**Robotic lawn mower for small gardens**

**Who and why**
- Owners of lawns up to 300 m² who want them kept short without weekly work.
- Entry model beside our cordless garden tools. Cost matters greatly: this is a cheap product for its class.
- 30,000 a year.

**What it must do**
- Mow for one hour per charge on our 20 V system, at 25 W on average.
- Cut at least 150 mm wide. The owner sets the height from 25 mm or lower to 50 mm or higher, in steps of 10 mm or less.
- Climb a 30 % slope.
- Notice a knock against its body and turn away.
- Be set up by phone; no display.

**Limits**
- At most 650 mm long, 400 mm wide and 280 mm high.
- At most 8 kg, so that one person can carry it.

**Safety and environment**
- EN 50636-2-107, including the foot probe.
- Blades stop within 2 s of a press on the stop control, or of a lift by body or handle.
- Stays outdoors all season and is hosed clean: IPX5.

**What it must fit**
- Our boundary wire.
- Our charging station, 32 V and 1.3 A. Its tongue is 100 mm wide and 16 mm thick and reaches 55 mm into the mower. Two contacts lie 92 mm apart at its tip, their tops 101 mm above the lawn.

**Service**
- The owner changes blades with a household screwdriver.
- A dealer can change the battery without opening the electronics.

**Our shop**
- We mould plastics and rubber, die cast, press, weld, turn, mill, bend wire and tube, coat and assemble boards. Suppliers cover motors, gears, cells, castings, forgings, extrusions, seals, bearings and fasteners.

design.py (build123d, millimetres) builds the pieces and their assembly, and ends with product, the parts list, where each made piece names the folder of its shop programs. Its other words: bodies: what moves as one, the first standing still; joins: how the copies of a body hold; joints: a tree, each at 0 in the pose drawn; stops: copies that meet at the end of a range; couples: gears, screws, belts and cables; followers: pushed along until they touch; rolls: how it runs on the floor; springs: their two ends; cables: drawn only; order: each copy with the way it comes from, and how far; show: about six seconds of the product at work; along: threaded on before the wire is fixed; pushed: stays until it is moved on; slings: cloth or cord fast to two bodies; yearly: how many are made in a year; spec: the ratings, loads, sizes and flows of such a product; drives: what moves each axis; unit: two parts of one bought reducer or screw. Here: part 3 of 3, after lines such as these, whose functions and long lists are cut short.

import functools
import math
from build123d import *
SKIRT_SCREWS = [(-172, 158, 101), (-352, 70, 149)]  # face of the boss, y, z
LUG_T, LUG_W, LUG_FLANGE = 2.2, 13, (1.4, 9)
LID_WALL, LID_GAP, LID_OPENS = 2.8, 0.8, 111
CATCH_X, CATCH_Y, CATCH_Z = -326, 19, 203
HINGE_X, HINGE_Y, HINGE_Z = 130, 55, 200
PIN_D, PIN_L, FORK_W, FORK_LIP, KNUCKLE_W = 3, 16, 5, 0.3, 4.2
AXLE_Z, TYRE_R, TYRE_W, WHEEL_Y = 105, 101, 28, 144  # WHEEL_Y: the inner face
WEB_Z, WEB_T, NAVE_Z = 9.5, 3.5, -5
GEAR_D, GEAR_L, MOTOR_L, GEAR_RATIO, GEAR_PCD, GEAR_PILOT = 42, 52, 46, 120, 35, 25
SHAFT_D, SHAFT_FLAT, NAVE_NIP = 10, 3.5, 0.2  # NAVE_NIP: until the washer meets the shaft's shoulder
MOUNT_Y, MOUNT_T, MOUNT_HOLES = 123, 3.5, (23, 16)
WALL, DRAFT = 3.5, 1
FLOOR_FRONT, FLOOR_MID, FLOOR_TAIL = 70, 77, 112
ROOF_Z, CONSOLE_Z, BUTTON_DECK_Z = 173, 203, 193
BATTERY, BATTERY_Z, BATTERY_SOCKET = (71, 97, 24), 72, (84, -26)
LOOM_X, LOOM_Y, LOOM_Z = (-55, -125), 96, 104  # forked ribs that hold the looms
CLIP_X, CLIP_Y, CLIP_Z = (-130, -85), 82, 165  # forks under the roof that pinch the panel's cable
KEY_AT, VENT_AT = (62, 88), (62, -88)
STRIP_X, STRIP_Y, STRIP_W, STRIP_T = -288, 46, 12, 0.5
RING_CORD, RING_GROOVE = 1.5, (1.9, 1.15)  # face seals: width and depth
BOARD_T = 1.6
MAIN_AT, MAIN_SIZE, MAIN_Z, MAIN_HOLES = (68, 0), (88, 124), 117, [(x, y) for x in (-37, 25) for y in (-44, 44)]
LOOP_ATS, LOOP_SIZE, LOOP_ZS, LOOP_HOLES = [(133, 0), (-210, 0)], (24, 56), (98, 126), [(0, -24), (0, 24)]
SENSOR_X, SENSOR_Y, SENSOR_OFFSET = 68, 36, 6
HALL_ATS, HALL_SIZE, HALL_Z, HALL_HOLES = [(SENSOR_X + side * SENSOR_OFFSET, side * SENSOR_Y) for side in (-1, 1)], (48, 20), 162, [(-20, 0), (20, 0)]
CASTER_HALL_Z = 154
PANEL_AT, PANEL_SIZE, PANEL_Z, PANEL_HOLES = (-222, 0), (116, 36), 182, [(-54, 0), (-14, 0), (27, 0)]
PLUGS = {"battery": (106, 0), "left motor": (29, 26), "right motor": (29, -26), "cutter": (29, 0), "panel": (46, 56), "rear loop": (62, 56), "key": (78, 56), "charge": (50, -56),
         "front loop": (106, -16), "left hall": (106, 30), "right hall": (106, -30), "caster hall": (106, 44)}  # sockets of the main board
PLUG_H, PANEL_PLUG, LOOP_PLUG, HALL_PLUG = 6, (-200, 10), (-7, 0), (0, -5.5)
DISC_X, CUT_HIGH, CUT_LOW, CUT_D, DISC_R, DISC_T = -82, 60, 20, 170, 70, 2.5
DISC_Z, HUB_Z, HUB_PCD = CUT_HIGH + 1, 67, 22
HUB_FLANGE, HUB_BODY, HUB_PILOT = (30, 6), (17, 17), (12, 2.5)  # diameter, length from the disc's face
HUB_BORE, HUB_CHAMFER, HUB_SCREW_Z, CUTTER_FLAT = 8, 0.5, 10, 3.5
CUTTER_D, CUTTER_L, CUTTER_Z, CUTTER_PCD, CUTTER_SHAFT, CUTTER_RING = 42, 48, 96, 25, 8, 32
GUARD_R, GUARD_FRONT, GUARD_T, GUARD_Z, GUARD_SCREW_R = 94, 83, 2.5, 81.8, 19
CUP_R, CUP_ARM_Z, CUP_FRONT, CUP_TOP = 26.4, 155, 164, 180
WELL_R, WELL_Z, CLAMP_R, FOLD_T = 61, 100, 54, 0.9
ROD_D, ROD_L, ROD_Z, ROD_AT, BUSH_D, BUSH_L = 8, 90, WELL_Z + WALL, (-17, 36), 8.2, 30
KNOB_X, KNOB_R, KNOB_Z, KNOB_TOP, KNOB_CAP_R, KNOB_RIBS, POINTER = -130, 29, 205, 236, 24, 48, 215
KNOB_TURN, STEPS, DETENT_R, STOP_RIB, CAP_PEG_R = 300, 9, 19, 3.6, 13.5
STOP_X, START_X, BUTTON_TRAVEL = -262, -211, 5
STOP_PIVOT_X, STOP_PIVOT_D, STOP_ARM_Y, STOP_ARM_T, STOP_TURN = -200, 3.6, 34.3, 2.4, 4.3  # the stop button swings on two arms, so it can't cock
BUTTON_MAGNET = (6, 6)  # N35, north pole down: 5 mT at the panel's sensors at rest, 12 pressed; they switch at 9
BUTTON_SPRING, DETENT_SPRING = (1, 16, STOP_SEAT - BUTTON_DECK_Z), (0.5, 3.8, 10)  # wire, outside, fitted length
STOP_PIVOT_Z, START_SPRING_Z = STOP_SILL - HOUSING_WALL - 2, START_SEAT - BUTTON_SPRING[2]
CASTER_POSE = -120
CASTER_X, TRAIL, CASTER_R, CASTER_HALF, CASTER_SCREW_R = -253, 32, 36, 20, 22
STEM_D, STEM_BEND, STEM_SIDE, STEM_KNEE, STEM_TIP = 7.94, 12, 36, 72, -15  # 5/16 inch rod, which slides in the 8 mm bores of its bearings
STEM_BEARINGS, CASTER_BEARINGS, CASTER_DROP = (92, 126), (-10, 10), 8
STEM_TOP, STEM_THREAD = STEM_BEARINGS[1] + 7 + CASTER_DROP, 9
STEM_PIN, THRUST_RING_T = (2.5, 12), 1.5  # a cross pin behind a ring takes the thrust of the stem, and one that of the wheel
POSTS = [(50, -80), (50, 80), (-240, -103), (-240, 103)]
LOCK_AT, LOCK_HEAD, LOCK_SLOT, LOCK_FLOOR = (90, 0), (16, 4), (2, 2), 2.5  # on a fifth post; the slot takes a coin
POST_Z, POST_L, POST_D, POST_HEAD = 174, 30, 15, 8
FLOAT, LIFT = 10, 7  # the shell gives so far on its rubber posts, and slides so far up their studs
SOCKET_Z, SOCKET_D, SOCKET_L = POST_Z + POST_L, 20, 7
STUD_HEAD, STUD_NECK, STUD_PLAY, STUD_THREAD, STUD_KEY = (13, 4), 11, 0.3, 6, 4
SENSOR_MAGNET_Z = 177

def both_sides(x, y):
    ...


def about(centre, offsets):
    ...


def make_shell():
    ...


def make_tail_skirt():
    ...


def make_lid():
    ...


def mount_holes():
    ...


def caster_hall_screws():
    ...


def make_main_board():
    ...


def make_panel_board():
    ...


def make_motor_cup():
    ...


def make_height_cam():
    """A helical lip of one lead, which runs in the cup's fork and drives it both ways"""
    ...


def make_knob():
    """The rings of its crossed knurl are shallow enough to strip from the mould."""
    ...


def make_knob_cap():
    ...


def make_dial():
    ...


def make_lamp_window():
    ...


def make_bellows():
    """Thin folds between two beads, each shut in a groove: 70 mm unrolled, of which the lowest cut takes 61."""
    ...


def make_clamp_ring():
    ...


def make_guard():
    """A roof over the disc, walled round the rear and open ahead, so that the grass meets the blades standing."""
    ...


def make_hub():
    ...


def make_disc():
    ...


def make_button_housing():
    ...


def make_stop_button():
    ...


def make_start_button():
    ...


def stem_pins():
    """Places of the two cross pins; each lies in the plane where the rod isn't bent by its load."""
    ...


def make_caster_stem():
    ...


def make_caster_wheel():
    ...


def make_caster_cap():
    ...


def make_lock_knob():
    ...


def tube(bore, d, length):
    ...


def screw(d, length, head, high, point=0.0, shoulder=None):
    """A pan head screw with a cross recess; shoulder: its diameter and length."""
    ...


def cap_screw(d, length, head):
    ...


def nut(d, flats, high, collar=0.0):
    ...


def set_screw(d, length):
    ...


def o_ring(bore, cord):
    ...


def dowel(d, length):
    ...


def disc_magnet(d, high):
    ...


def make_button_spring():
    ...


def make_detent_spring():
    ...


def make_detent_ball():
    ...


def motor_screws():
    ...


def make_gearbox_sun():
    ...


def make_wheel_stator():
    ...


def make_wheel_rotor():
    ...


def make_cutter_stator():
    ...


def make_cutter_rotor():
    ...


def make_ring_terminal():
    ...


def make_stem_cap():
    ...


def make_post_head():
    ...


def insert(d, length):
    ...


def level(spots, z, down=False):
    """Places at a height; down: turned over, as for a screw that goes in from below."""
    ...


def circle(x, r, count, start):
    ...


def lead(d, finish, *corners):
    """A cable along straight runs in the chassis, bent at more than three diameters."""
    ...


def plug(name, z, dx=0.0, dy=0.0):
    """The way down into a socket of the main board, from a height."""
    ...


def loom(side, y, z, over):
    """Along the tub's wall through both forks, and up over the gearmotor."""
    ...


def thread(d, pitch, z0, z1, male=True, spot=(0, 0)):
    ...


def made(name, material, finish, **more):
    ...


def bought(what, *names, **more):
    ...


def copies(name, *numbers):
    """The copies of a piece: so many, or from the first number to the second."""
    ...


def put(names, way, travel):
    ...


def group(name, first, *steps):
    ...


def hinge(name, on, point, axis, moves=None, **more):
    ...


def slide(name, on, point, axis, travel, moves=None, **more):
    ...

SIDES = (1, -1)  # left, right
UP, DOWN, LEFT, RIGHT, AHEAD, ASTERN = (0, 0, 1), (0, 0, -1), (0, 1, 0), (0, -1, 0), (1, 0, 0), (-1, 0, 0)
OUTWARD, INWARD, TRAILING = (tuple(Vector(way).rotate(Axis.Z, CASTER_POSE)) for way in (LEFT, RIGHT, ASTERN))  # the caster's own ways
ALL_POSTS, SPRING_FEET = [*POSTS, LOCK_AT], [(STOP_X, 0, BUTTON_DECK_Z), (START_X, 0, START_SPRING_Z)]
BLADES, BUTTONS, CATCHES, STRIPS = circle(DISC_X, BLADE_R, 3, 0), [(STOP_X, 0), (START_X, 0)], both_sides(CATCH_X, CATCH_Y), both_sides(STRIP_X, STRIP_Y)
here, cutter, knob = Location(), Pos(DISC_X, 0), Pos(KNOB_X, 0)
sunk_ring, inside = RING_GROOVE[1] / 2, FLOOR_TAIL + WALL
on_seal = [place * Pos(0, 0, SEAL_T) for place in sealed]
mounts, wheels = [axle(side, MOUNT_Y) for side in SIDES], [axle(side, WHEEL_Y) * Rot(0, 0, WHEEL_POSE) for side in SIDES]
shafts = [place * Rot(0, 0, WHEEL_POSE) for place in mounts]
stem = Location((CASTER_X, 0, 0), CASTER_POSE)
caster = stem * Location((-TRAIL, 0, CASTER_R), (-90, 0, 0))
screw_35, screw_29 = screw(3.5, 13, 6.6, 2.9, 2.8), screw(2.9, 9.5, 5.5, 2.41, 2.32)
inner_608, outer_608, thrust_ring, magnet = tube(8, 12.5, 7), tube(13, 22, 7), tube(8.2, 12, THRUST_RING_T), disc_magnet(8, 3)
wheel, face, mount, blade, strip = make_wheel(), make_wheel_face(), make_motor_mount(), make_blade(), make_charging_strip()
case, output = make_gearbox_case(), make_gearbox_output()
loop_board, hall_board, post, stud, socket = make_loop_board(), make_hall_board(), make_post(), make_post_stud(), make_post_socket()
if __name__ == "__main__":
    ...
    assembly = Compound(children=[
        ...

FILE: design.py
        *[place * tube(4.3, 9, 0.5) for place in level(STRIPS, inside)],  # Strip washer
        *[place * make_ring_terminal() for place in level(STRIPS, inside + 0.5)],  # Ring terminal
        *[place * nut(4, 7, 3.2, 1.8) for place in level(STRIPS, inside + 1.3)],  # Strip nut
        Pos(*MAIN_AT, MAIN_Z) * make_main_board(),  # Main board-1
        *[place * screw_29 for place in level(about(MAIN_AT, MAIN_HOLES), MAIN_Z + BOARD_T)],  # Main board screw
        *[Pos(*spot, z) * loop_board for spot, z in zip(LOOP_ATS, LOOP_ZS)],  # Loop board
        *[place * screw_29 for spot, z in zip(LOOP_ATS, LOOP_ZS) for place in level(about(spot, LOOP_HOLES), z + BOARD_T)],  # Loop board screw
        *[place * hall_board for place in level(HALL_ATS, HALL_Z - BOARD_T)],  # Hall board
        Location((CASTER_X, 0, CASTER_HALL_Z + BOARD_T), (180, 0, 90)) * hall_board,  # Hall board-3
        *[place * screw_29 for spot in HALL_ATS for place in level(about(spot, HALL_HOLES), HALL_Z - BOARD_T, down=True)],  # Hall board screw
        *[place * screw_29 for place in level(caster_hall_screws(), CASTER_HALL_Z + BOARD_T)],  # Hall board screw
        Pos(*PANEL_AT, PANEL_Z - BOARD_T) * make_panel_board(),  # Panel board-1
        *[place * screw_29 for place in level(about(PANEL_AT, PANEL_HOLES), PANEL_Z - BOARD_T, down=True)],  # Panel board screw
        *[place * mount for place in mounts],  # Motor mount
        *[place * screw_35 for side in mounts for place in (side * spot for spot in level(mount_holes(), MOUNT_T))],  # Mount screw
        *[place * Pos(0, 0, -1.35) * o_ring(GEAR_D, 2) for place in mounts],  # Motor O-ring
        *[place * Pos(0, 0, sunk_ring) * o_ring(GEAR_PILOT, RING_CORD) for place in mounts],  # Pilot O-ring
        *[place * case for place in mounts],  # Gearbox case
        *[place * make_gearbox_sun() for place in mounts],  # Gearbox sun
        *[place * make_wheel_stator() for place in mounts],  # Wheel stator
        *[place * make_wheel_rotor() for place in mounts],  # Wheel rotor
        *[side * place * cap_screw(3, 50, 5.5) for side in mounts for place in level(motor_screws(), -GEAR_L - MOTOR_L, down=True)],  # Wheel motor screw
        *[place * output for place in shafts],  # Gearbox output
        *[side * place * cap_screw(4, 8, 7) for side in mounts for place in level(circle(0, GEAR_PCD / 2, 4, 0), MOUNT_T)],  # Gearbox screw
        *[place * Pos(0, 0, 2) * tube(SHAFT_D, 13.8, 6) for place in mounts],  # Wheel bearing inner ring
        *[place * Pos(0, 0, 2) * tube(14.3, 22, 6) for place in mounts],  # Wheel bearing outer ring
        *[place * Pos(0, 0, 10) * tube(SHAFT_D, 22, 4) for place in mounts],  # Shaft seal
        *[place * wheel for place in wheels],  # Wheel
        *[place * Pos(0, 0, WEB_Z + WEB_T) * tube(6.4, 18, 1.6) for place in wheels],  # Wheel washer
        *[place * Pos(0, 0, WEB_Z + WEB_T + 1.6) * nut(6, 10, 5.2, 1.8) for place in wheels],  # Wheel nut
        *[place * face for place in wheels],  # Wheel face
        *[place * dowel(ROD_D, ROD_L) for place in level(about((DISC_X, 0), both_sides(*ROD_AT)), ROD_Z)],  # Guide rod
        cutter * make_motor_cup(),  # Motor cup-1
        Pos(DISC_X, 0, CUTTER_Z - sunk_ring) * o_ring(CUTTER_RING, RING_CORD),  # Cutter O-ring-1
        cutter * make_cutter_stator(),  # Cutter stator-1
        cutter * make_cutter_rotor(),  # Cutter rotor-1
        *[place * screw(3, 8, 5.6, 2.4) for place in level(circle(DISC_X, CUTTER_PCD / 2, 3, 60), CUTTER_Z - WALL, down=True)],  # Cutter screw
        cutter * make_bellows(),  # Bellows-1
        cutter * make_clamp_ring(),  # Clamp ring-1
        *[place * screw_35 for place in level(circle(DISC_X, CLAMP_R, 6, 30), WELL_Z - 4, down=True)],  # Clamp ring screw
        cutter * make_guard(),  # Guard-1
        *[place * screw_35 for place in level(circle(DISC_X, GUARD_SCREW_R, 3, 0), GUARD_Z - GUARD_T, down=True)],  # Guard screw
        Pos(DISC_X, 0, HUB_Z) * make_hub(),  # Hub-1
        Location((DISC_X + CUTTER_FLAT + 5, 0, HUB_Z + HUB_SCREW_Z), (0, 90, 0)) * set_screw(4, 5),  # Hub screw-1
        cutter * make_disc(),  # Disc-1
        *[place * screw(4, 8, 8, 3.1) for place in level(circle(DISC_X, HUB_PCD / 2, 3, 60), HUB_Z - DISC_T, down=True)],  # Disc screw
        *[place * insert(4, 6) for place in level(BLADES, DISC_Z, down=True)],  # Blade insert
        *[Location((x, y, CUT_HIGH), 120 * k) * blade for k, (x, y) in enumerate(BLADES)],  # Blade
        *[place * screw(4, 7, 9, 2.4, shoulder=(4.9, DISC_Z - CUT_HIGH)) for place in level(BLADES, CUT_HIGH, down=True)],  # Blade screw
        knob * make_height_cam(),  # Height cam-1
        Pos(KNOB_X, 0, CONSOLE_Z - 1.6) * o_ring(14, 2),  # Knob O-ring-1
        knob * make_knob(),  # Knob-1
        on_seal[4] * screw_35,  # Knob screw-1
        knob * make_knob_cap(),  # Knob cap-1
        Pos(KNOB_X, DETENT_R, CONSOLE_Z - 12) * make_detent_spring(),  # Detent spring-1
        Pos(KNOB_X, DETENT_R, CONSOLE_Z) * make_detent_ball(),  # Detent ball-1
        here * make_dial(),  # Dial-1
        here * make_lamp_window(),  # Lamp window-1
        here * make_button_housing(),  # Button housing-1
        *[place * screw_35 for place in on_seal[2:4]],  # Housing screw
        here * make_stop_button(),  # Stop button-1
        here * make_start_button(),  # Start button-1
        *[Pos(*foot) * make_button_spring() for foot in SPRING_FEET],  # Button spring
        *[place * disc_magnet(*BUTTON_MAGNET) for place in level(BUTTONS, BUTTON_DECK_Z + BUTTON_TRAVEL)],  # Button magnet
        stem * make_caster_stem(),  # Caster stem-1
        *[stem * Pos(0, 0, z) * inner_608 for z in STEM_BEARINGS],  # Stem bearing inner ring
        *[stem * Pos(0, 0, z) * outer_608 for z in STEM_BEARINGS],  # Stem bearing outer ring
        *[stem * place * tube(1.5, *STEM_PIN) for place in stem_pins()],  # Stem pin
        *[place * thrust_ring for place in (stem * Pos(0, 0, STEM_BEARINGS[0] - THRUST_RING_T), caster * Pos(0, 0, CASTER_BEARINGS[1] + 7))],  # Thrust ring
        stem * Pos(0, 0, STEM_TOP) * tube(4.3, 12, 1),  # Stem retainer-1
        stem * Pos(0, 0, STEM_TOP + 1) * tube(4.2, 10, 2),  # Stem magnet-1
        stem * Pos(0, 0, STEM_TOP + 3) * screw(4, 10, 8, 3.1),  # Stem screw-1
        stem * Pos(0, 0, STEM_BEARINGS[0] + 7) * tube(8.2, 12, STEM_BEARINGS[1] - STEM_BEARINGS[0] - 7),  # Stem spacer-1
        Pos(CASTER_X, 0, STEM_BEARINGS[1] + 0.5) * make_stem_cap(),  # Stem cap-1
        caster * Pos(0, 0, CASTER_BEARINGS[0] + 7) * tube(8.2, 12, CASTER_BEARINGS[1] - CASTER_BEARINGS[0] - 7),  # Caster spacer-1
        caster * make_caster_wheel(),  # Caster wheel-1
        caster * Rot(180, 0, 0) * make_caster_cap(),  # Caster cap-1
        *[caster * place * screw_35 for place in level(circle(0, CASTER_SCREW_R, 3, 0), 3)],  # Caster screw
        *[caster * Pos(0, 0, z) * inner_608 for z in CASTER_BEARINGS],  # Caster bearing inner ring
        *[caster * Pos(0, 0, z) * outer_608 for z in CASTER_BEARINGS],  # Caster bearing outer ring
        caster * Pos(0, 0, CASTER_BEARINGS[0] - 1) * tube(STEM_D, 12, 1),  # Caster retainer-1
        *[place * insert(5, 8) for place in level(ALL_POSTS, POST_Z)],  # Post insert
        *[place * post for place in level(ALL_POSTS, POST_Z)],  # Post
        *[place * make_post_head() for place in level(ALL_POSTS, SOCKET_Z)],  # Post head
        *[place * stud for place in level(POSTS, SOCKET_Z)],  # Post stud
        *[place * socket for place in level(POSTS, SOCKET_Z)],  # Post socket
        Pos(*LOCK_AT, SOCKET_Z) * make_lock_knob(),  # Lock knob-1
        here * make_shell(),  # Shell-1
        *[place * magnet for place in level(both_sides(SENSOR_X, SENSOR_Y), SENSOR_MAGNET_Z)],  # Sensor magnet
        *[place * magnet for place in level(CATCHES, CATCH_Z - 3)],  # Catch magnet

        here * make_tail_skirt(),  # Tail skirt-1
        *[Location((x + LUG_T, side * y, z), (0, 90, 0)) * screw(3.5, 9.5, 6.6, 2.9, 2.8) for x, y, z in SKIRT_SCREWS for side in SIDES],  # Skirt screw
        here * make_lid(),  # Lid-1
        *[place * magnet for place in level(CATCHES, CATCH_Z + 0.3)],  # Lid magnet
        *[Location((HINGE_X, side * HINGE_Y - PIN_L / 2, HINGE_Z), (-90, 0, 0)) * dowel(PIN_D, PIN_L) for side in SIDES],  # Hinge pin
    ])

GREY, GREEN, BLACK, DARK = "#4a4848 plastic", "#7fd41c plastic", "#1e1e1e plastic", "#2e2f31 plastic"
WHEEL_MOTOR = "brushless motor 42 x 46 mm, 20 V 10 W 3840 rpm with Hall sensors"
GEARBOX = f"planetary gearbox 42 mm, three stages, {GEAR_RATIO}:1, 4.5 N m"
CUTTER_MOTOR = "brushless motor 42 x 48 mm, 20 V 25 W 3000 rpm with Hall sensors, sealed shaft"
KEY_SWITCH = "main switch M16 with pull-out key, 30 V 10 A, IP67"
STAINLESS = {"material": "stainless steel", "finish": "stainless steel"}
BONDED_SEAL = "bonded seal M4, 4.5 x 7 x 1, stainless steel with a rubber lip"
BUFFER = "waisted rubber buffer 15 x 30, M5 male and female, female end a 13 mm hexagon"
SHAFT_END = WHEEL_Y + WEB_Z + WEB_T - MOUNT_Y
NAMED = (("left", 1, LEFT), ("right", 2, RIGHT))

product = {
    "name": "Robotic lawn mower",
    "yearly": 30000,
    "pieces": {
        **made("Shell", "ASA", GREY), **made("Tail skirt", "ASA", GREY), **made("Lid", "ASA", GREEN),
        **made("Tub", "ABS", BLACK), **made("Upper chassis", "ASA", GREEN), **made("Battery cover", "ABS", BLACK),
        **made("Battery gasket", "foam", "black foam"), **made("Battery pad", "foam", "black foam"),
        **made("Wheel", "PP-GF30", DARK), **made("Wheel face", "ASA", "#e4e7e5 plastic"), **made("Motor mount", "PA6-GF30", BLACK),
        **made("Motor cup", "PA6-GF30", BLACK), **made("Bellows", "rubber EPDM", "black rubber"), **made("Clamp ring", "PA6-GF30", BLACK), **made("Guard", "PP-GF30", BLACK),
        **made("Hub", "aluminium 6061-T6", "aluminium", threads=[*(thread(4, 0.7, 0, HUB_FLANGE[1], False, spot) for spot in circle(0, HUB_PCD / 2, 3, 60)),
                                                                {"male": False, "d": 4, "pitch": 0.7, "from": [HUB_BODY[0] / 2, 0, HUB_SCREW_Z], "to": [HUB_BORE / 2, 0, HUB_SCREW_Z]}]),
        **made("Disc", "PA6-GF30", BLACK), **made("Blade", "stainless steel 420", "stainless steel"),
        **made("Height cam", "acetal (POM)", "white plastic"), **made("Knob", "ASA", DARK), **made("Knob cap", "ASA", DARK), **made("Dial", "ASA", DARK),
        **made("Lamp window", "PC", "clear"), **made("Button housing", "ASA", DARK), **made("Stop button", "ASA", "#e0483e plastic"), **made("Start button", "ASA", GREY),
        **made("Button spring", "stainless steel 304", "stainless steel"), **made("Detent spring", "stainless steel 304", "stainless steel"),
        **made("Caster stem", "stainless steel 304", "stainless steel", threads=[thread(4, 0.7, STEM_TOP, STEM_TOP - STEM_THREAD, False)]),
        **made("Lock knob", "stainless steel 304", "stainless steel", threads=[thread(5, 0.8, 0, -STUD_THREAD)]), **made("Caster wheel", "PP", BLACK), **made("Caster cap", "PP", BLACK),
        **made("Post stud", "stainless steel 304", "stainless steel", threads=[thread(5, 0.8, 0, -STUD_THREAD)]), **made("Post socket", "rubber EPDM", "black rubber"),
        **made("Charging strip", "phosphor bronze", "nickel", flexible=True),
        **made("Main board", "FR4", "green"), **made("Panel board", "FR4", "green"), **made("Loop board", "FR4", "green"), **made("Hall board", "FR4", "green"),
        # Machine screws and studs without a locknut carry a locking patch on their thread, as does the lock knob, whose nut is keyed to the shell
        **bought("TAPPING 3.5x13", "Rim screw", "Cover screw", "Mount screw", "Clamp ring screw", "Guard screw", "Knob screw", "Housing screw", "Caster screw", **STAINLESS),
        **bought("TAPPING 3.5x9.5", "Skirt screw", **STAINLESS), **bought("TAPPING 2.9x9.5", "Main board screw", "Loop board screw", "Hall board screw", "Panel board screw"),
        **bought("ISO7045 M4x12", "Strip screw", **STAINLESS), **bought("ISO7045 M4x8", "Disc screw", **STAINLESS), **bought("ISO7045 M3x8", "Cutter screw", **STAINLESS),
        **bought("ISO4762 M4x8", "Gearbox screw", **STAINLESS), **bought("ISO4026 M4x5", "Hub screw", **STAINLESS), **bought("ISO4762 M3x50", "Wheel motor screw"),
        **bought("ISO10511 M4", "Strip nut"), **bought("DIN137 M4", "Strip washer"), **bought("ISO4035 M12x1.5", "Vent nut"), **bought("ISO4035 M16x1.5", "Key switch nut"),
        **bought("ISO7040 M6", "Wheel nut"), **bought("INSERT M4x6", "Blade insert"), **bought("INSERT M5x8", "Post insert"),
        **bought(f"ISO2338 {ROD_D}x{ROD_L}", "Guide rod"), **bought("BALL 4", "Detent ball", **STAINLESS),
        **bought(f"centre-grooved pin ISO 8742 {PIN_D} x {PIN_L}", "Hinge pin", **STAINLESS, grams=0.9),  # its ridges are 3.2 across
        **bought("BEARING 6900-2RS", "Wheel bearing inner ring", "Wheel bearing outer ring"),
        **bought("BEARING 608-2RS", "Stem bearing inner ring", "Stem bearing outer ring", "Caster bearing inner ring", "Caster bearing outer ring"),
        **bought("ORING 42x2", "Motor O-ring"), **bought("ORING 14x2", "Knob O-ring"), **bought("ORING 4x1.5", "Strip O-ring"),
        **bought("ORING 25x1.5", "Pilot O-ring"), **bought("ORING 32x1.5", "Cutter O-ring"),
        **bought(BONDED_SEAL, "Seal ring", **STAINLESS, grams=0.12), **bought(BONDED_SEAL, "Seal lip", material="rubber NBR", finish="black rubber", grams=0.01),
        **bought("rubber end cap, 26 inside", "Stem cap", material="rubber EPDM", finish="black rubber", grams=5),
        **bought("MAGNET 8x3", "Sensor magnet", "Catch magnet", "Lid magnet"), **bought("MAGNET 6x6", "Button magnet"),
        **bought("wide washer ISO 7093 M6, 6.4 x 18 x 1.6", "Wheel washer", material="steel", finish="zinc steel", grams=2.8),
        **bought("spacer sleeve 8.2 x 12 x 27", "Stem spacer", material="steel", finish="zinc steel", grams=13),
        **bought("spacer sleeve 8.2 x 12 x 13", "Caster spacer", material="steel", finish="zinc steel", grams=6),
        **bought("push-on retaining clip for 8 mm shaft", "Caster retainer", **STAINLESS, grams=0.4),
        **bought("spring pin ISO 8752 2.5 x 12", "Stem pin", **STAINLESS, grams=0.3), **bought("spacer ring 8.2 x 12 x 1.5", "Thrust ring", **STAINLESS, grams=0.7),
        **bought("wide washer ISO 7093 M4, 4.3 x 12 x 1", "Stem retainer", **STAINLESS, grams=0.8), **bought("ISO7045 M4x10", "Stem screw", **STAINLESS),
        **bought("ring magnet N35, 10 x 4.2 x 2", "Stem magnet", material="steel", finish="nickel", grams=1),
        **bought("radial shaft seal 10 x 22 x 4", "Shaft seal", material="rubber NBR", finish="black rubber", grams=2),
        **bought("EPDM foam sealing cord 4 mm", "Sealing cord", material="foam", finish="black foam", grams=8),
        **bought("membrane vent M12x1.5, IP67", "Vent", material="PA6", finish=BLACK, grams=2, threads=[thread(12, 1.5, 0, 10)]),
        **bought("ring terminal M4", "Ring terminal", material="copper", finish="tin", grams=1),
        **bought(BUFFER, "Post", material="rubber NR", finish="black rubber", grams=6, threads=[thread(5, 0.8, 0, -8)]),
        **bought(BUFFER, "Post head", material="steel", finish="zinc steel", grams=8, threads=[thread(5, 0.8, 0, 1 - POST_HEAD, False)]),
        **bought("shoulder screw M4x7 for mower blades", "Blade screw", material="hardened steel", finish="zinc steel", grams=1.6, threads=[thread(4, 0.7, -1, -7)]),
        **bought("lithium-ion battery pack 20 V 2 Ah, five 18650 cells with protection board, thermistor and a keyed socket", "Battery", material="ABS", finish="blue plastic", grams=340),
        **bought(KEY_SWITCH, "Key switch", material="PA6", finish=BLACK, grams=18, threads=[thread(16, 1.5, 0, 16)]),
        **bought(KEY_SWITCH, "Safety key", material="PA6", finish="red plastic", grams=3),
        **bought(WHEEL_MOTOR, "Wheel stator", material="steel", finish="blackened steel", grams=210), **bought(WHEEL_MOTOR, "Wheel rotor", material="steel", finish="steel", grams=70),
        **bought(GEARBOX, "Gearbox case", material="steel", finish="zinc steel", grams=200,
                 threads=[*(thread(4, 0.7, 0, -8, False, spot) for spot in circle(0, GEAR_PCD / 2, 4, 0)), *(thread(3, 0.5, -GEAR_L, 7 - GEAR_L, False, spot) for spot in motor_screws())]),
        **bought(GEARBOX, "Gearbox sun", material="steel", finish="steel", grams=2),
        **bought(GEARBOX, "Gearbox output", material="steel", finish="steel", grams=130, threads=[thread(6, 1, SHAFT_END - NAVE_NIP, SHAFT_END + 11)]),
        **bought(CUTTER_MOTOR, "Cutter stator", material="steel", finish="blackened steel", grams=260,
                 threads=[thread(3, 0.5, CUTTER_Z, CUTTER_Z + 7, False, spot) for spot in circle(0, CUTTER_PCD / 2, 3, 60)]),
        **bought(CUTTER_MOTOR, "Cutter rotor", material="steel", finish="steel", grams=90),
    },
    "bodies": {
        "chassis": ["Tub-1"],
        **{f"{side} wheel": [f"{name}-{k}" for name in ("Wheel", "Wheel face", "Wheel washer", "Wheel nut", "Gearbox output", "Wheel bearing inner ring")] for side, k, _ in NAMED},
        **{f"{side} rotor": [f"Wheel rotor-{k}", f"Gearbox sun-{k}"] for side, k, _ in NAMED},
        "cutter": ["Motor cup-1", "Cutter O-ring-1", "Cutter stator-1", "Guard-1", *copies("Cutter screw", 3), *copies("Guard screw", 3)],
        "disc": ["Cutter rotor-1", "Hub-1", "Hub screw-1", "Disc-1", *copies("Disc screw", 3), *copies("Blade insert", 3), *copies("Blade screw", 3)],
        **{f"blade {k}": [f"Blade-{k}"] for k in (1, 2, 3)},
        "knob": ["Height cam-1", "Knob-1", "Seal ring-5", "Seal lip-5", "Knob screw-1", "Knob cap-1"],
        "detent": ["Detent ball-1"],
        "stop": ["Stop button-1", "Button magnet-1"],
        "start": ["Start button-1", "Button magnet-2"],
        "key": ["Safety key-1"],
        "caster swivel": ["Stem spacer-1", *copies("Stem bearing inner ring", 2)],
        "caster stem": ["Caster stem-1", "Stem retainer-1", "Stem magnet-1", "Stem screw-1", "Caster spacer-1", "Caster retainer-1",
                        *(copy for name in ("Stem pin", "Thrust ring", "Caster bearing inner ring") for copy in copies(name, 2))],
        "caster wheel": ["Caster wheel-1", "Caster cap-1", *copies("Caster screw", 3), *copies("Caster bearing outer ring", 2)],
        "post heads": [*copies("Post head", 5), *copies("Post stud", 4), "Lock knob-1"],
        "shell": ["Shell-1", "Tail skirt-1", *copies("Skirt screw", 4), *copies("Post socket", 4), *copies("Sensor magnet", 2), *copies("Catch magnet", 2)],
        "lid": ["Lid-1", *copies("Lid magnet", 2), *copies("Hinge pin", 2)],
    },
    "joins": [  # the brass inserts are knurled and set with heat, not pressed cold
        *([f"{name}-{k}", f"{host}-{k}", how] for k in (1, 2) for name, host, how in (
            ("Wheel face", "Wheel", "snap"), ("Wheel bearing outer ring", "Motor mount", "press"), ("Shaft seal", "Motor mount", "press"), ("Gearbox sun", "Wheel rotor", "glue"))),
        *([copy, host, how] for name, count, host, how in (
            ("Guide rod", 2, "Tub-1", "press"), ("Stem bearing outer ring", 2, "Tub-1", "press"), ("Caster bearing outer ring", 2, "Caster wheel-1", "press"),
            ("Stem pin", 2, "Caster stem-1", "press"), ("Caster retainer", 1, "Caster stem-1", "clamp"), ("Blade insert", 3, "Disc-1", "press"),
            ("Post insert", 5, "Upper chassis-1", "press"), ("Post socket", 4, "Shell-1", "glue"), ("Hinge pin", 2, "Lid-1", "press"), ("Sensor magnet", 2, "Shell-1", "glue"),
            ("Hinge pin", 2, "Shell-1", "snap"),
            ("Catch magnet", 2, "Shell-1", "glue"), ("Lid magnet", 2, "Lid-1", "glue"), ("Dial", 1, "Upper chassis-1", "glue"), ("Lamp window", 1, "Upper chassis-1", "glue"),
            ("Battery pad", 1, "Tub-1", "glue"), ("Battery gasket", 1, "Tub-1", "glue"),
            ("Knob cap", 1, "Knob-1", "press"), ("Stem cap", 1, "Tub-1", "press")) for copy in copies(name, count)),
        ["Post head-5", "Post-5", "glue"],  # the buffer's maker bonds its rubber to its steel ends
        ["Button magnet-1", "Stop button-1", "glue"], ["Button magnet-2", "Start button-1", "glue"],
    ],
    "joints": [
        *(hinge(f"{side} wheel", "chassis", (0, way[1] * MOUNT_Y, AXLE_Z), LEFT) for side, _, way in NAMED),
        *(hinge(f"{side} rotor", "chassis", (0, way[1] * (MOUNT_Y - GEAR_L), AXLE_Z), LEFT) for side, _, way in NAMED),
        hinge("knob", "chassis", (KNOB_X, 0, CONSOLE_Z), UP, range=[0, KNOB_TURN], holds_by=["Detent ball-1", "Knob-1"]),
        slide("detent", "chassis", (KNOB_X, DETENT_R, CONSOLE_Z), UP, [-1.2, 0]),
        slide("cutting height", "chassis", (DISC_X, 0, CUP_ARM_Z), UP, [CUT_LOW - CUT_HIGH, 0], moves="cutter"),
        hinge("disc", "cutter", (DISC_X, 0, CUTTER_Z), UP),
        *(hinge(f"blade {k + 1}", "disc", (x, y, CUT_HIGH), UP) for k, (x, y) in enumerate(BLADES)),
        hinge("stop", "chassis", (STOP_PIVOT_X, 0, STOP_PIVOT_Z), RIGHT, range=[0, STOP_TURN]),
        slide("start", "chassis", (START_X, 0, BUTTON_DECK_Z), UP, [-BUTTON_TRAVEL, 0]),
        slide("key", "chassis", (*KEY_AT, FLOOR_FRONT), UP, [-20, 0], comes_out=True, holds_by=["Safety key-1", "Key switch-1"]),
        hinge("caster swivel", "chassis", (CASTER_X, 0, STEM_BEARINGS[0]), UP),
        slide("caster drop", "caster swivel", (CASTER_X, 0, STEM_BEARINGS[0]), UP, [-CASTER_DROP, 0], moves="caster stem", holds_by="load", lifted=True),
        hinge("caster wheel", "caster stem", (CASTER_X + TRAIL * TRAILING[0], TRAIL * TRAILING[1], CASTER_R), OUTWARD),
        # The five rubber posts give sideways as they do fore and aft, and with the lock knob out the shell pulls off its four studs
        slide("shell float", "chassis", (*LOCK_AT, SOCKET_Z - POST_HEAD), AHEAD, [-FLOAT, FLOAT], moves="post heads", flexes="Post-5"),
        slide("shell lift", "post heads", (*LOCK_AT, SOCKET_Z), UP, [0, LIFT], moves="shell", holds_by="hand"),
        # Two pairs of magnets hold the lid shut with 20 N, and its weight holds it open; some 3 N at its tip past the stop unclip it unharmed
        hinge("lid", "shell", (HINGE_X, 0, HINGE_Z), LEFT, range=[0, LID_OPENS], holds_by="hand"),
    ],
    "stops": [
        *({"joint": "knob", "at": end, "between": ["Knob-1", "Upper chassis-1"]} for end in (0, KNOB_TURN)),
        {"joint": "shell float", "at": -FLOAT, "between": ["Shell-1", "Upper chassis-1"]}, {"joint": "shell float", "at": FLOAT, "between": ["Tail skirt-1", "Tub-1"]},
        {"joint": "shell lift", "at": 0, "between": ["Shell-1", "Post head-5"]}, {"joint": "shell lift", "at": LIFT, "between": ["Shell-1", "Lock knob-1"]},
        {"joint": "caster drop", "at": 0, "between": ["Thrust ring-1", "Stem bearing inner ring-1"]},
        {"joint": "caster drop", "at": -CASTER_DROP, "between": ["Stem retainer-1", "Stem bearing inner ring-2"]},
        *({"joint": name.lower(), "at": end, "between": [f"{name} button-1", stop]} for name, pressed in (("Stop", STOP_TURN), ("Start", -BUTTON_TRAVEL))
          for end, stop in ((0, "Button housing-1"), (pressed, "Upper chassis-1"))),
        *({"joint": "lid", "at": end, "between": ["Lid-1", "Shell-1"]} for end in (0, LID_OPENS)),
    ],
    "couples": [{"follows": f"{side} rotor", "drive": f"{side} wheel", "ratio": GEAR_RATIO, "between": [f"Gearbox sun-{k}", f"Gearbox output-{k}"], "unit": True} for side, k, _ in NAMED],
    # The cutter's weight takes up the play of its fork, so it reaches the lowest cut in full
    "followers": [{"joint": "cutting height", "between": ["Motor cup-1", "Height cam-1"], "pushed": True}, {"joint": "detent", "between": ["Detent ball-1", "Knob-1"], "toward": 1}],
    "springs": [
        {"copy": "Detent spring-1", "from": ["chassis", [KNOB_X, DETENT_R, CONSOLE_Z - 12]], "to": ["detent", [KNOB_X, DETENT_R, CONSOLE_Z - 2]]},
        *({"copy": f"Button spring-{k + 1}", "from": ["chassis", [x, y, z]], "to": [name, [x, y, z + BUTTON_SPRING[2]]]} for k, (name, (x, y, z)) in enumerate(zip(("stop", "start"), SPRING_FEET))),
        *({"copy": f"Post-{k + 1}", "from": ["chassis", [x, y, POST_Z]], "to": ["post heads", [x, y, SOCKET_Z - POST_HEAD]]} for k, (x, y) in enumerate(ALL_POSTS)),
    ],
    "slings": [["Bellows-1", "chassis", "cutter"]],  # it unrolls and is never taut
    "drives": [
        *({"joint": f"{side} wheel", "by": [f"Wheel stator-{k}", f"Wheel rotor-{k}"], "rated": 2, "peak": 4.5, "speed": 192} for side, k, _ in NAMED),
        {"joint": "disc", "by": ["Cutter stator-1", "Cutter rotor-1"], "rated": 0.08, "peak": 0.14, "speed": 18000},
    ],
    "rolls": {"along": list(AHEAD), "wheels": [["left wheel", "Wheel-1"], ["right wheel", "Wheel-2"], ["caster wheel", "Caster wheel-1", "Caster cap-1"]]},
    # Rails: the battery's 20 V (1.3 A mowing, 5.4 A for a moment at most, 5 A fuse) passes the key switch and the stop's power switch to the three motor bridges. The main board makes 3.3 V (0.3 A)
    # for the controller, radio, sensors and lamps from the battery or from the station's 32 V, which comes by the strips and feeds the charger (1.3 A, then 20.8 V).
    # The schedule's clock runs on from the battery, behind the fuse, while the key is out.
    # Each wheel motor (1.3 A peak) and the cutter motor (2.8 A peak) has its own bridge and one cable for its three phases and Hall sensors; the bridges brake by shorting them.
    # Either of the stop button's two sensors, or a break in the panel cable, drops a latch that brakes all three motors and 2 s later cuts their rail; only the start button sets it again.
    # Start, lamps, two loop sensors, two shell sensors and the caster's sensor go to the controller.
    "cables": [
        *(lead(2, f"{colour} rubber", (x, y - dy, BATTERY_Z + BATTERY[2]), (x, y - dy, 108), (48 - dy, y - dy, 108), (48 - dy, dy, 108), (119, dy, 108), (119, dy, 133),
               *plug("battery", 133, dy=dy)) for x, y in [BATTERY_SOCKET] for colour, dy in (("red", 4), ("white", 0), ("black", -4))),  # the loop lets the pack out to its plug
        *(lead(4, "black rubber", (-8, way[1] * (MOUNT_Y - GEAR_L - MOTOR_L), AXLE_Z), (-8, way[1] * 10, AXLE_Z), (-8, way[1] * 10, 139), *plug(f"{side} motor", 139)) for side, _, way in NAMED),
        {"d": 4, "finish": "black rubber", "through": [["cutter", [DISC_X + 6, 0, CUTTER_Z + CUTTER_L], list(UP)], ["cutter", [DISC_X + 20, 0, CUP_ARM_Z + 3], list(AHEAD)],
                                                       ["cutter", [DISC_X + CUP_R + 2, 0, CUP_ARM_Z + 3], list(AHEAD)], ["chassis", [PLUGS["cutter"][0] - 14, 0, 139], list(AHEAD)],
                                                       ["chassis", list(plug("cutter", 0)[1]), list(DOWN)]]},
        # The panel's cable stays with the upper chassis as far as its second fork; the loop beyond lets that rise 120 mm, clear of the cam, with all plugs in
        lead(4, "grey rubber", (*PANEL_PLUG, PANEL_Z - BOARD_T - PLUG_H), (*PANEL_PLUG, 158), (CLIP_X[0] - 26, CLIP_Y, CLIP_Z), (CLIP_X[1] + 14, CLIP_Y, CLIP_Z), (-44, CLIP_Y, 152),
             (-44, 36, 150), (-14, 36, 150), (-14, 76, 150), (14, 76, 144), (14, PLUGS["panel"][1] - 8, 140), *plug("panel", 139)),
        lead(3.5, "grey rubber", (CASTER_X - HALL_PLUG[1], 0, CASTER_HALL_Z + BOARD_T + PLUG_H), (CASTER_X - HALL_PLUG[1], 0, 174), (-232, 36, 174), (-205, 60, 149), (-168, 78, 132),
             *loom(1, 0, LOOM_Z + 3, 136), (14, LOOM_Y, 136), (60, 102, 140), (106, 84, 138), *plug("caster hall", 137)),
        lead(3.5, "grey rubber", (*about(LOOP_ATS[1], [LOOP_PLUG])[0], LOOP_ZS[1] + BOARD_T + PLUG_H), (*about(LOOP_ATS[1], [LOOP_PLUG])[0], 146), (-200, 60, 140), (-165, 86, 120),
             *loom(1, 0, LOOM_Z - 1, 131), (30, LOOM_Y, 131), (50, 80, 140), *plug("rear loop", 140)),
        lead(3.5, "grey rubber", (*about(LOOP_ATS[0], [LOOP_PLUG])[0], LOOP_ZS[0] + BOARD_T + PLUG_H), (*about(LOOP_ATS[0], [LOOP_PLUG])[0], 135), *plug("front loop", 135)),
        *(lead(3.5, "grey rubber", (x, y, HALL_Z - BOARD_T - PLUG_H), (x, y, 142), (28, way * 52, 148), (44, way * 96, 149), (106, way * 90, 148), *plug(f"{side} hall", 143))
          for side, way, at in zip(("right", "left"), (-1, 1), HALL_ATS) for x, y in about(at, [HALL_PLUG])),  # their loops let the upper chassis lift off
        *(lead(2, "red rubber", (KEY_AT[0] + dx, KEY_AT[1], FLOOR_FRONT + 30), (KEY_AT[0] + dx, KEY_AT[1], 134), *plug("key", 134, dx)) for dx in (-2, 2)),
        lead(2, "red rubber", (STRIP_X + 15, -STRIP_Y, FLOOR_TAIL + WALL + 2.5), (STRIP_X + 22, -STRIP_Y, FLOOR_TAIL + WALL + 2.5), (-245, -55, 122), (-170, -80, 122),
             *loom(-1, 0, LOOM_Z - 1, 131), (30, -LOOM_Y, 133), *plug("charge", 133, -1.25)),
        lead(2, "black rubber", (STRIP_X + 15, STRIP_Y, FLOOR_TAIL + WALL + 2.5), (STRIP_X + 22, STRIP_Y, FLOOR_TAIL + WALL + 2.5), (-232, 18, 138), (-232, -45, 138), (-170, -80, 127),
             *loom(-1, 0, LOOM_Z + 3, 136), (30, -LOOM_Y, 137), *plug("charge", 137, 1.25)),
    ],
    "order": [
        {"put": ["Tub-1"]},
        put(["Vent-1", "Key switch-1", "Safety key-1"], DOWN, 50), put(["Vent nut-1", "Key switch nut-1"], UP, 80),
        put(copies("Strip O-ring", 2), DOWN, 30), put(copies("Charging strip", 2), DOWN, 30), put([*copies("Seal ring", 2), *copies("Seal lip", 2)], DOWN, 30),
        put(copies("Strip screw", 2), DOWN, 30), put(copies("Strip washer", 2), UP, 40), put(copies("Ring terminal", 2), UP, 40), put(copies("Strip nut", 2), UP, 40),
        *(step for side, k, way in NAMED for inward in [[-v for v in way]] for step in (
            group(f"{side} drive", f"Motor mount-{k}", put([f"Wheel bearing inner ring-{k}", f"Wheel bearing outer ring-{k}"], inward, 20), put(f"Shaft seal-{k}", way, 20),
                  put(f"Pilot O-ring-{k}", inward, 20),
                  put([f"Gearbox {part}-{k}" for part in ("case", "sun", "output")], inward, 60), put(copies("Gearbox screw", 4 * k - 3, 4 * k), way, 60),
                  put(f"Motor O-ring-{k}", inward, 60), put([f"Wheel stator-{k}", f"Wheel rotor-{k}"], inward, 30), put(copies("Wheel motor screw", 3 * k - 2, 3 * k), inward, 60)),
            put(f"@{side} drive", way, 120), put(copies("Mount screw", 4 * k - 3, 4 * k), way, 60))),
        put(["Stem bearing inner ring-1", "Stem bearing outer ring-1"], DOWN, 40), put("Stem spacer-1", UP, 50), put(["Stem bearing inner ring-2", "Stem bearing outer ring-2"], UP, 40),
        group("caster hub", "Caster wheel-1", put(["Caster bearing inner ring-1", "Caster bearing outer ring-1"], INWARD, 20), put("Caster spacer-1", OUTWARD, 30),
              put(["Caster bearing inner ring-2", "Caster bearing outer ring-2"], OUTWARD, 20)),
        group("caster", "Caster stem-1", put("Stem pin-1", INWARD, 20), put("Stem pin-2", TRAILING, 20), put("Thrust ring-1", UP, 60), put("Thrust ring-2", INWARD, 50),
              put("@caster hub", INWARD, 50), put("Caster retainer-1", INWARD, 20),
              put("Caster cap-1", INWARD, 30), put(copies("Caster screw", 3), OUTWARD, 50)),
        put("@caster", DOWN, 90), put("Stem retainer-1", UP, 30), put("Stem magnet-1", UP, 30), put("Stem screw-1", UP, 30), put("Stem cap-1", UP, 40),
        put("Hall board-3", UP, 30), put(copies("Hall board screw", 5, 6), UP, 30),
        put(copies("Guide rod", 2), UP, 60),
        group("cutter", "Motor cup-1", put("Cutter O-ring-1", UP, 100), put(["Cutter stator-1", "Cutter rotor-1"], UP, 130), put(copies("Cutter screw", 3), DOWN, 50), put("Hub-1", DOWN, 40),
              put("Hub screw-1", AHEAD, 30), put("Height cam-1", ASTERN, 30)),
        put("@cutter", UP, 150), put("Bellows-1", DOWN, 60), put("Clamp ring-1", DOWN, 60), put(copies("Clamp ring screw", 6), DOWN, 60),
        put("Guard-1", DOWN, 40), put(copies("Guard screw", 3), DOWN, 50),
        group("disc", "Disc-1", put(copies("Blade insert", 3), DOWN, 20), put(copies("Blade", 3), DOWN, 20), put(copies("Blade screw", 3), DOWN, 20)),
        put("@disc", DOWN, 30), put(copies("Disc screw", 3), DOWN, 30),
        put(["Main board-1", *copies("Loop board", 2)], UP, 70), put([*copies("Main board screw", 4), *copies("Loop board screw", 4)], UP, 70),
        group("stop", "Stop button-1", put("Button magnet-1", DOWN, 20)), group("start", "Start button-1", put("Button magnet-2", DOWN, 20)),
        group("upper", "Upper chassis-1", put(copies("Post insert", 5), UP, 40), put("Lamp window-1", DOWN, 70), put("Dial-1", UP, 20), put(copies("Button spring", 2), UP, 30),
              put("@stop", UP, 40), put("@start", UP, 40), put("Button housing-1", UP, 60),
              put([*copies("Seal ring", 3, 4), *copies("Seal lip", 3, 4)], DOWN, 70), put(copies("Housing screw", 2), DOWN, 70),
              put(["Panel board-1", *copies("Hall board", 2)], DOWN, 60), put([*copies("Panel board screw", 3), *copies("Hall board screw", 4)], DOWN, 60)),
        put("Sealing cord-1", UP, 80), put("@upper", UP, 80), put(copies("Rim screw", 14), UP, 100),
        put(["Knob O-ring-1", "Detent spring-1"], UP, 30), put("Detent ball-1", UP, 30), put("Knob-1", UP, 50), put(["Seal ring-5", "Seal lip-5"], UP, 50),
        put("Knob screw-1", UP, 50), put("Knob cap-1", UP, 20),
        put("Battery pad-1", DOWN, 50), put("Battery-1", DOWN, 50), put("Battery gasket-1", DOWN, 30), put("Battery cover-1", DOWN, 30), put(copies("Cover screw", 6), DOWN, 30),
        *(put(f"{name}-{k}", way, 50) for _, k, way in NAMED for name in ("Wheel", "Wheel washer", "Wheel nut", "Wheel face")),
        put([*copies("Post", 5), *copies("Post head", 5)], UP, 70), put(copies("Post stud", 4), UP, 50),
        group("lid", "Lid-1", put(copies("Lid magnet", 2), DOWN, 30), *(put(f"Hinge pin-{k}", way, PIN_L) for _, k, way in NAMED)),
        group("shell", "Shell-1", put([*copies("Post socket", 4), *copies("Sensor magnet", 2)], DOWN, 180), put(copies("Catch magnet", 2), UP, 50),
              put("Tail skirt-1", ASTERN, 260), put(copies("Skirt screw", 4), AHEAD, 25)),
        put("@shell", UP, 220), put("Lock knob-1", UP, 50), put("@lid", UP, 70),
    ],
    "show": [
        {"move": {"lid": LID_OPENS}, "seconds": 1},
        {"move": {"knob": KNOB_TURN * 3 / 4}, "seconds": 1},
        {"move": {"lid": 0}, "seconds": 0.8},
        {"move": {"start": -BUTTON_TRAVEL}, "seconds": 0.2},
        {"move": {"start": 0, "disc": 720, "roll": 100, "caster swivel": -CASTER_POSE}, "seconds": 0.5},
        {"move": {"roll": 700, "disc": 3600}, "seconds": 1.9, "steady": True},
        {"move": {"shell float": -FLOAT}, "seconds": 0.2},
        {"move": {"shell float": 0, "roll": 500, "caster swivel": 180 - CASTER_POSE, "disc": 4680}, "seconds": 0.8},
        {"move": {"stop": STOP_TURN}, "seconds": 0.2},
    ],
    "spec": {"size": [570, 360, 250], "grams": 7200, "volts": 20, "watts": 25, "ip": 45, "run_hours": 1,
             "loads": [{"joint": f"{side} wheel", "newton_metres": 4.5} for side, _, _ in NAMED],
             "work": [{"drive": "knob", "by": "hand", "out": "cutting height", "travel": CUT_HIGH - CUT_LOW, "newtons": 20}]},
}
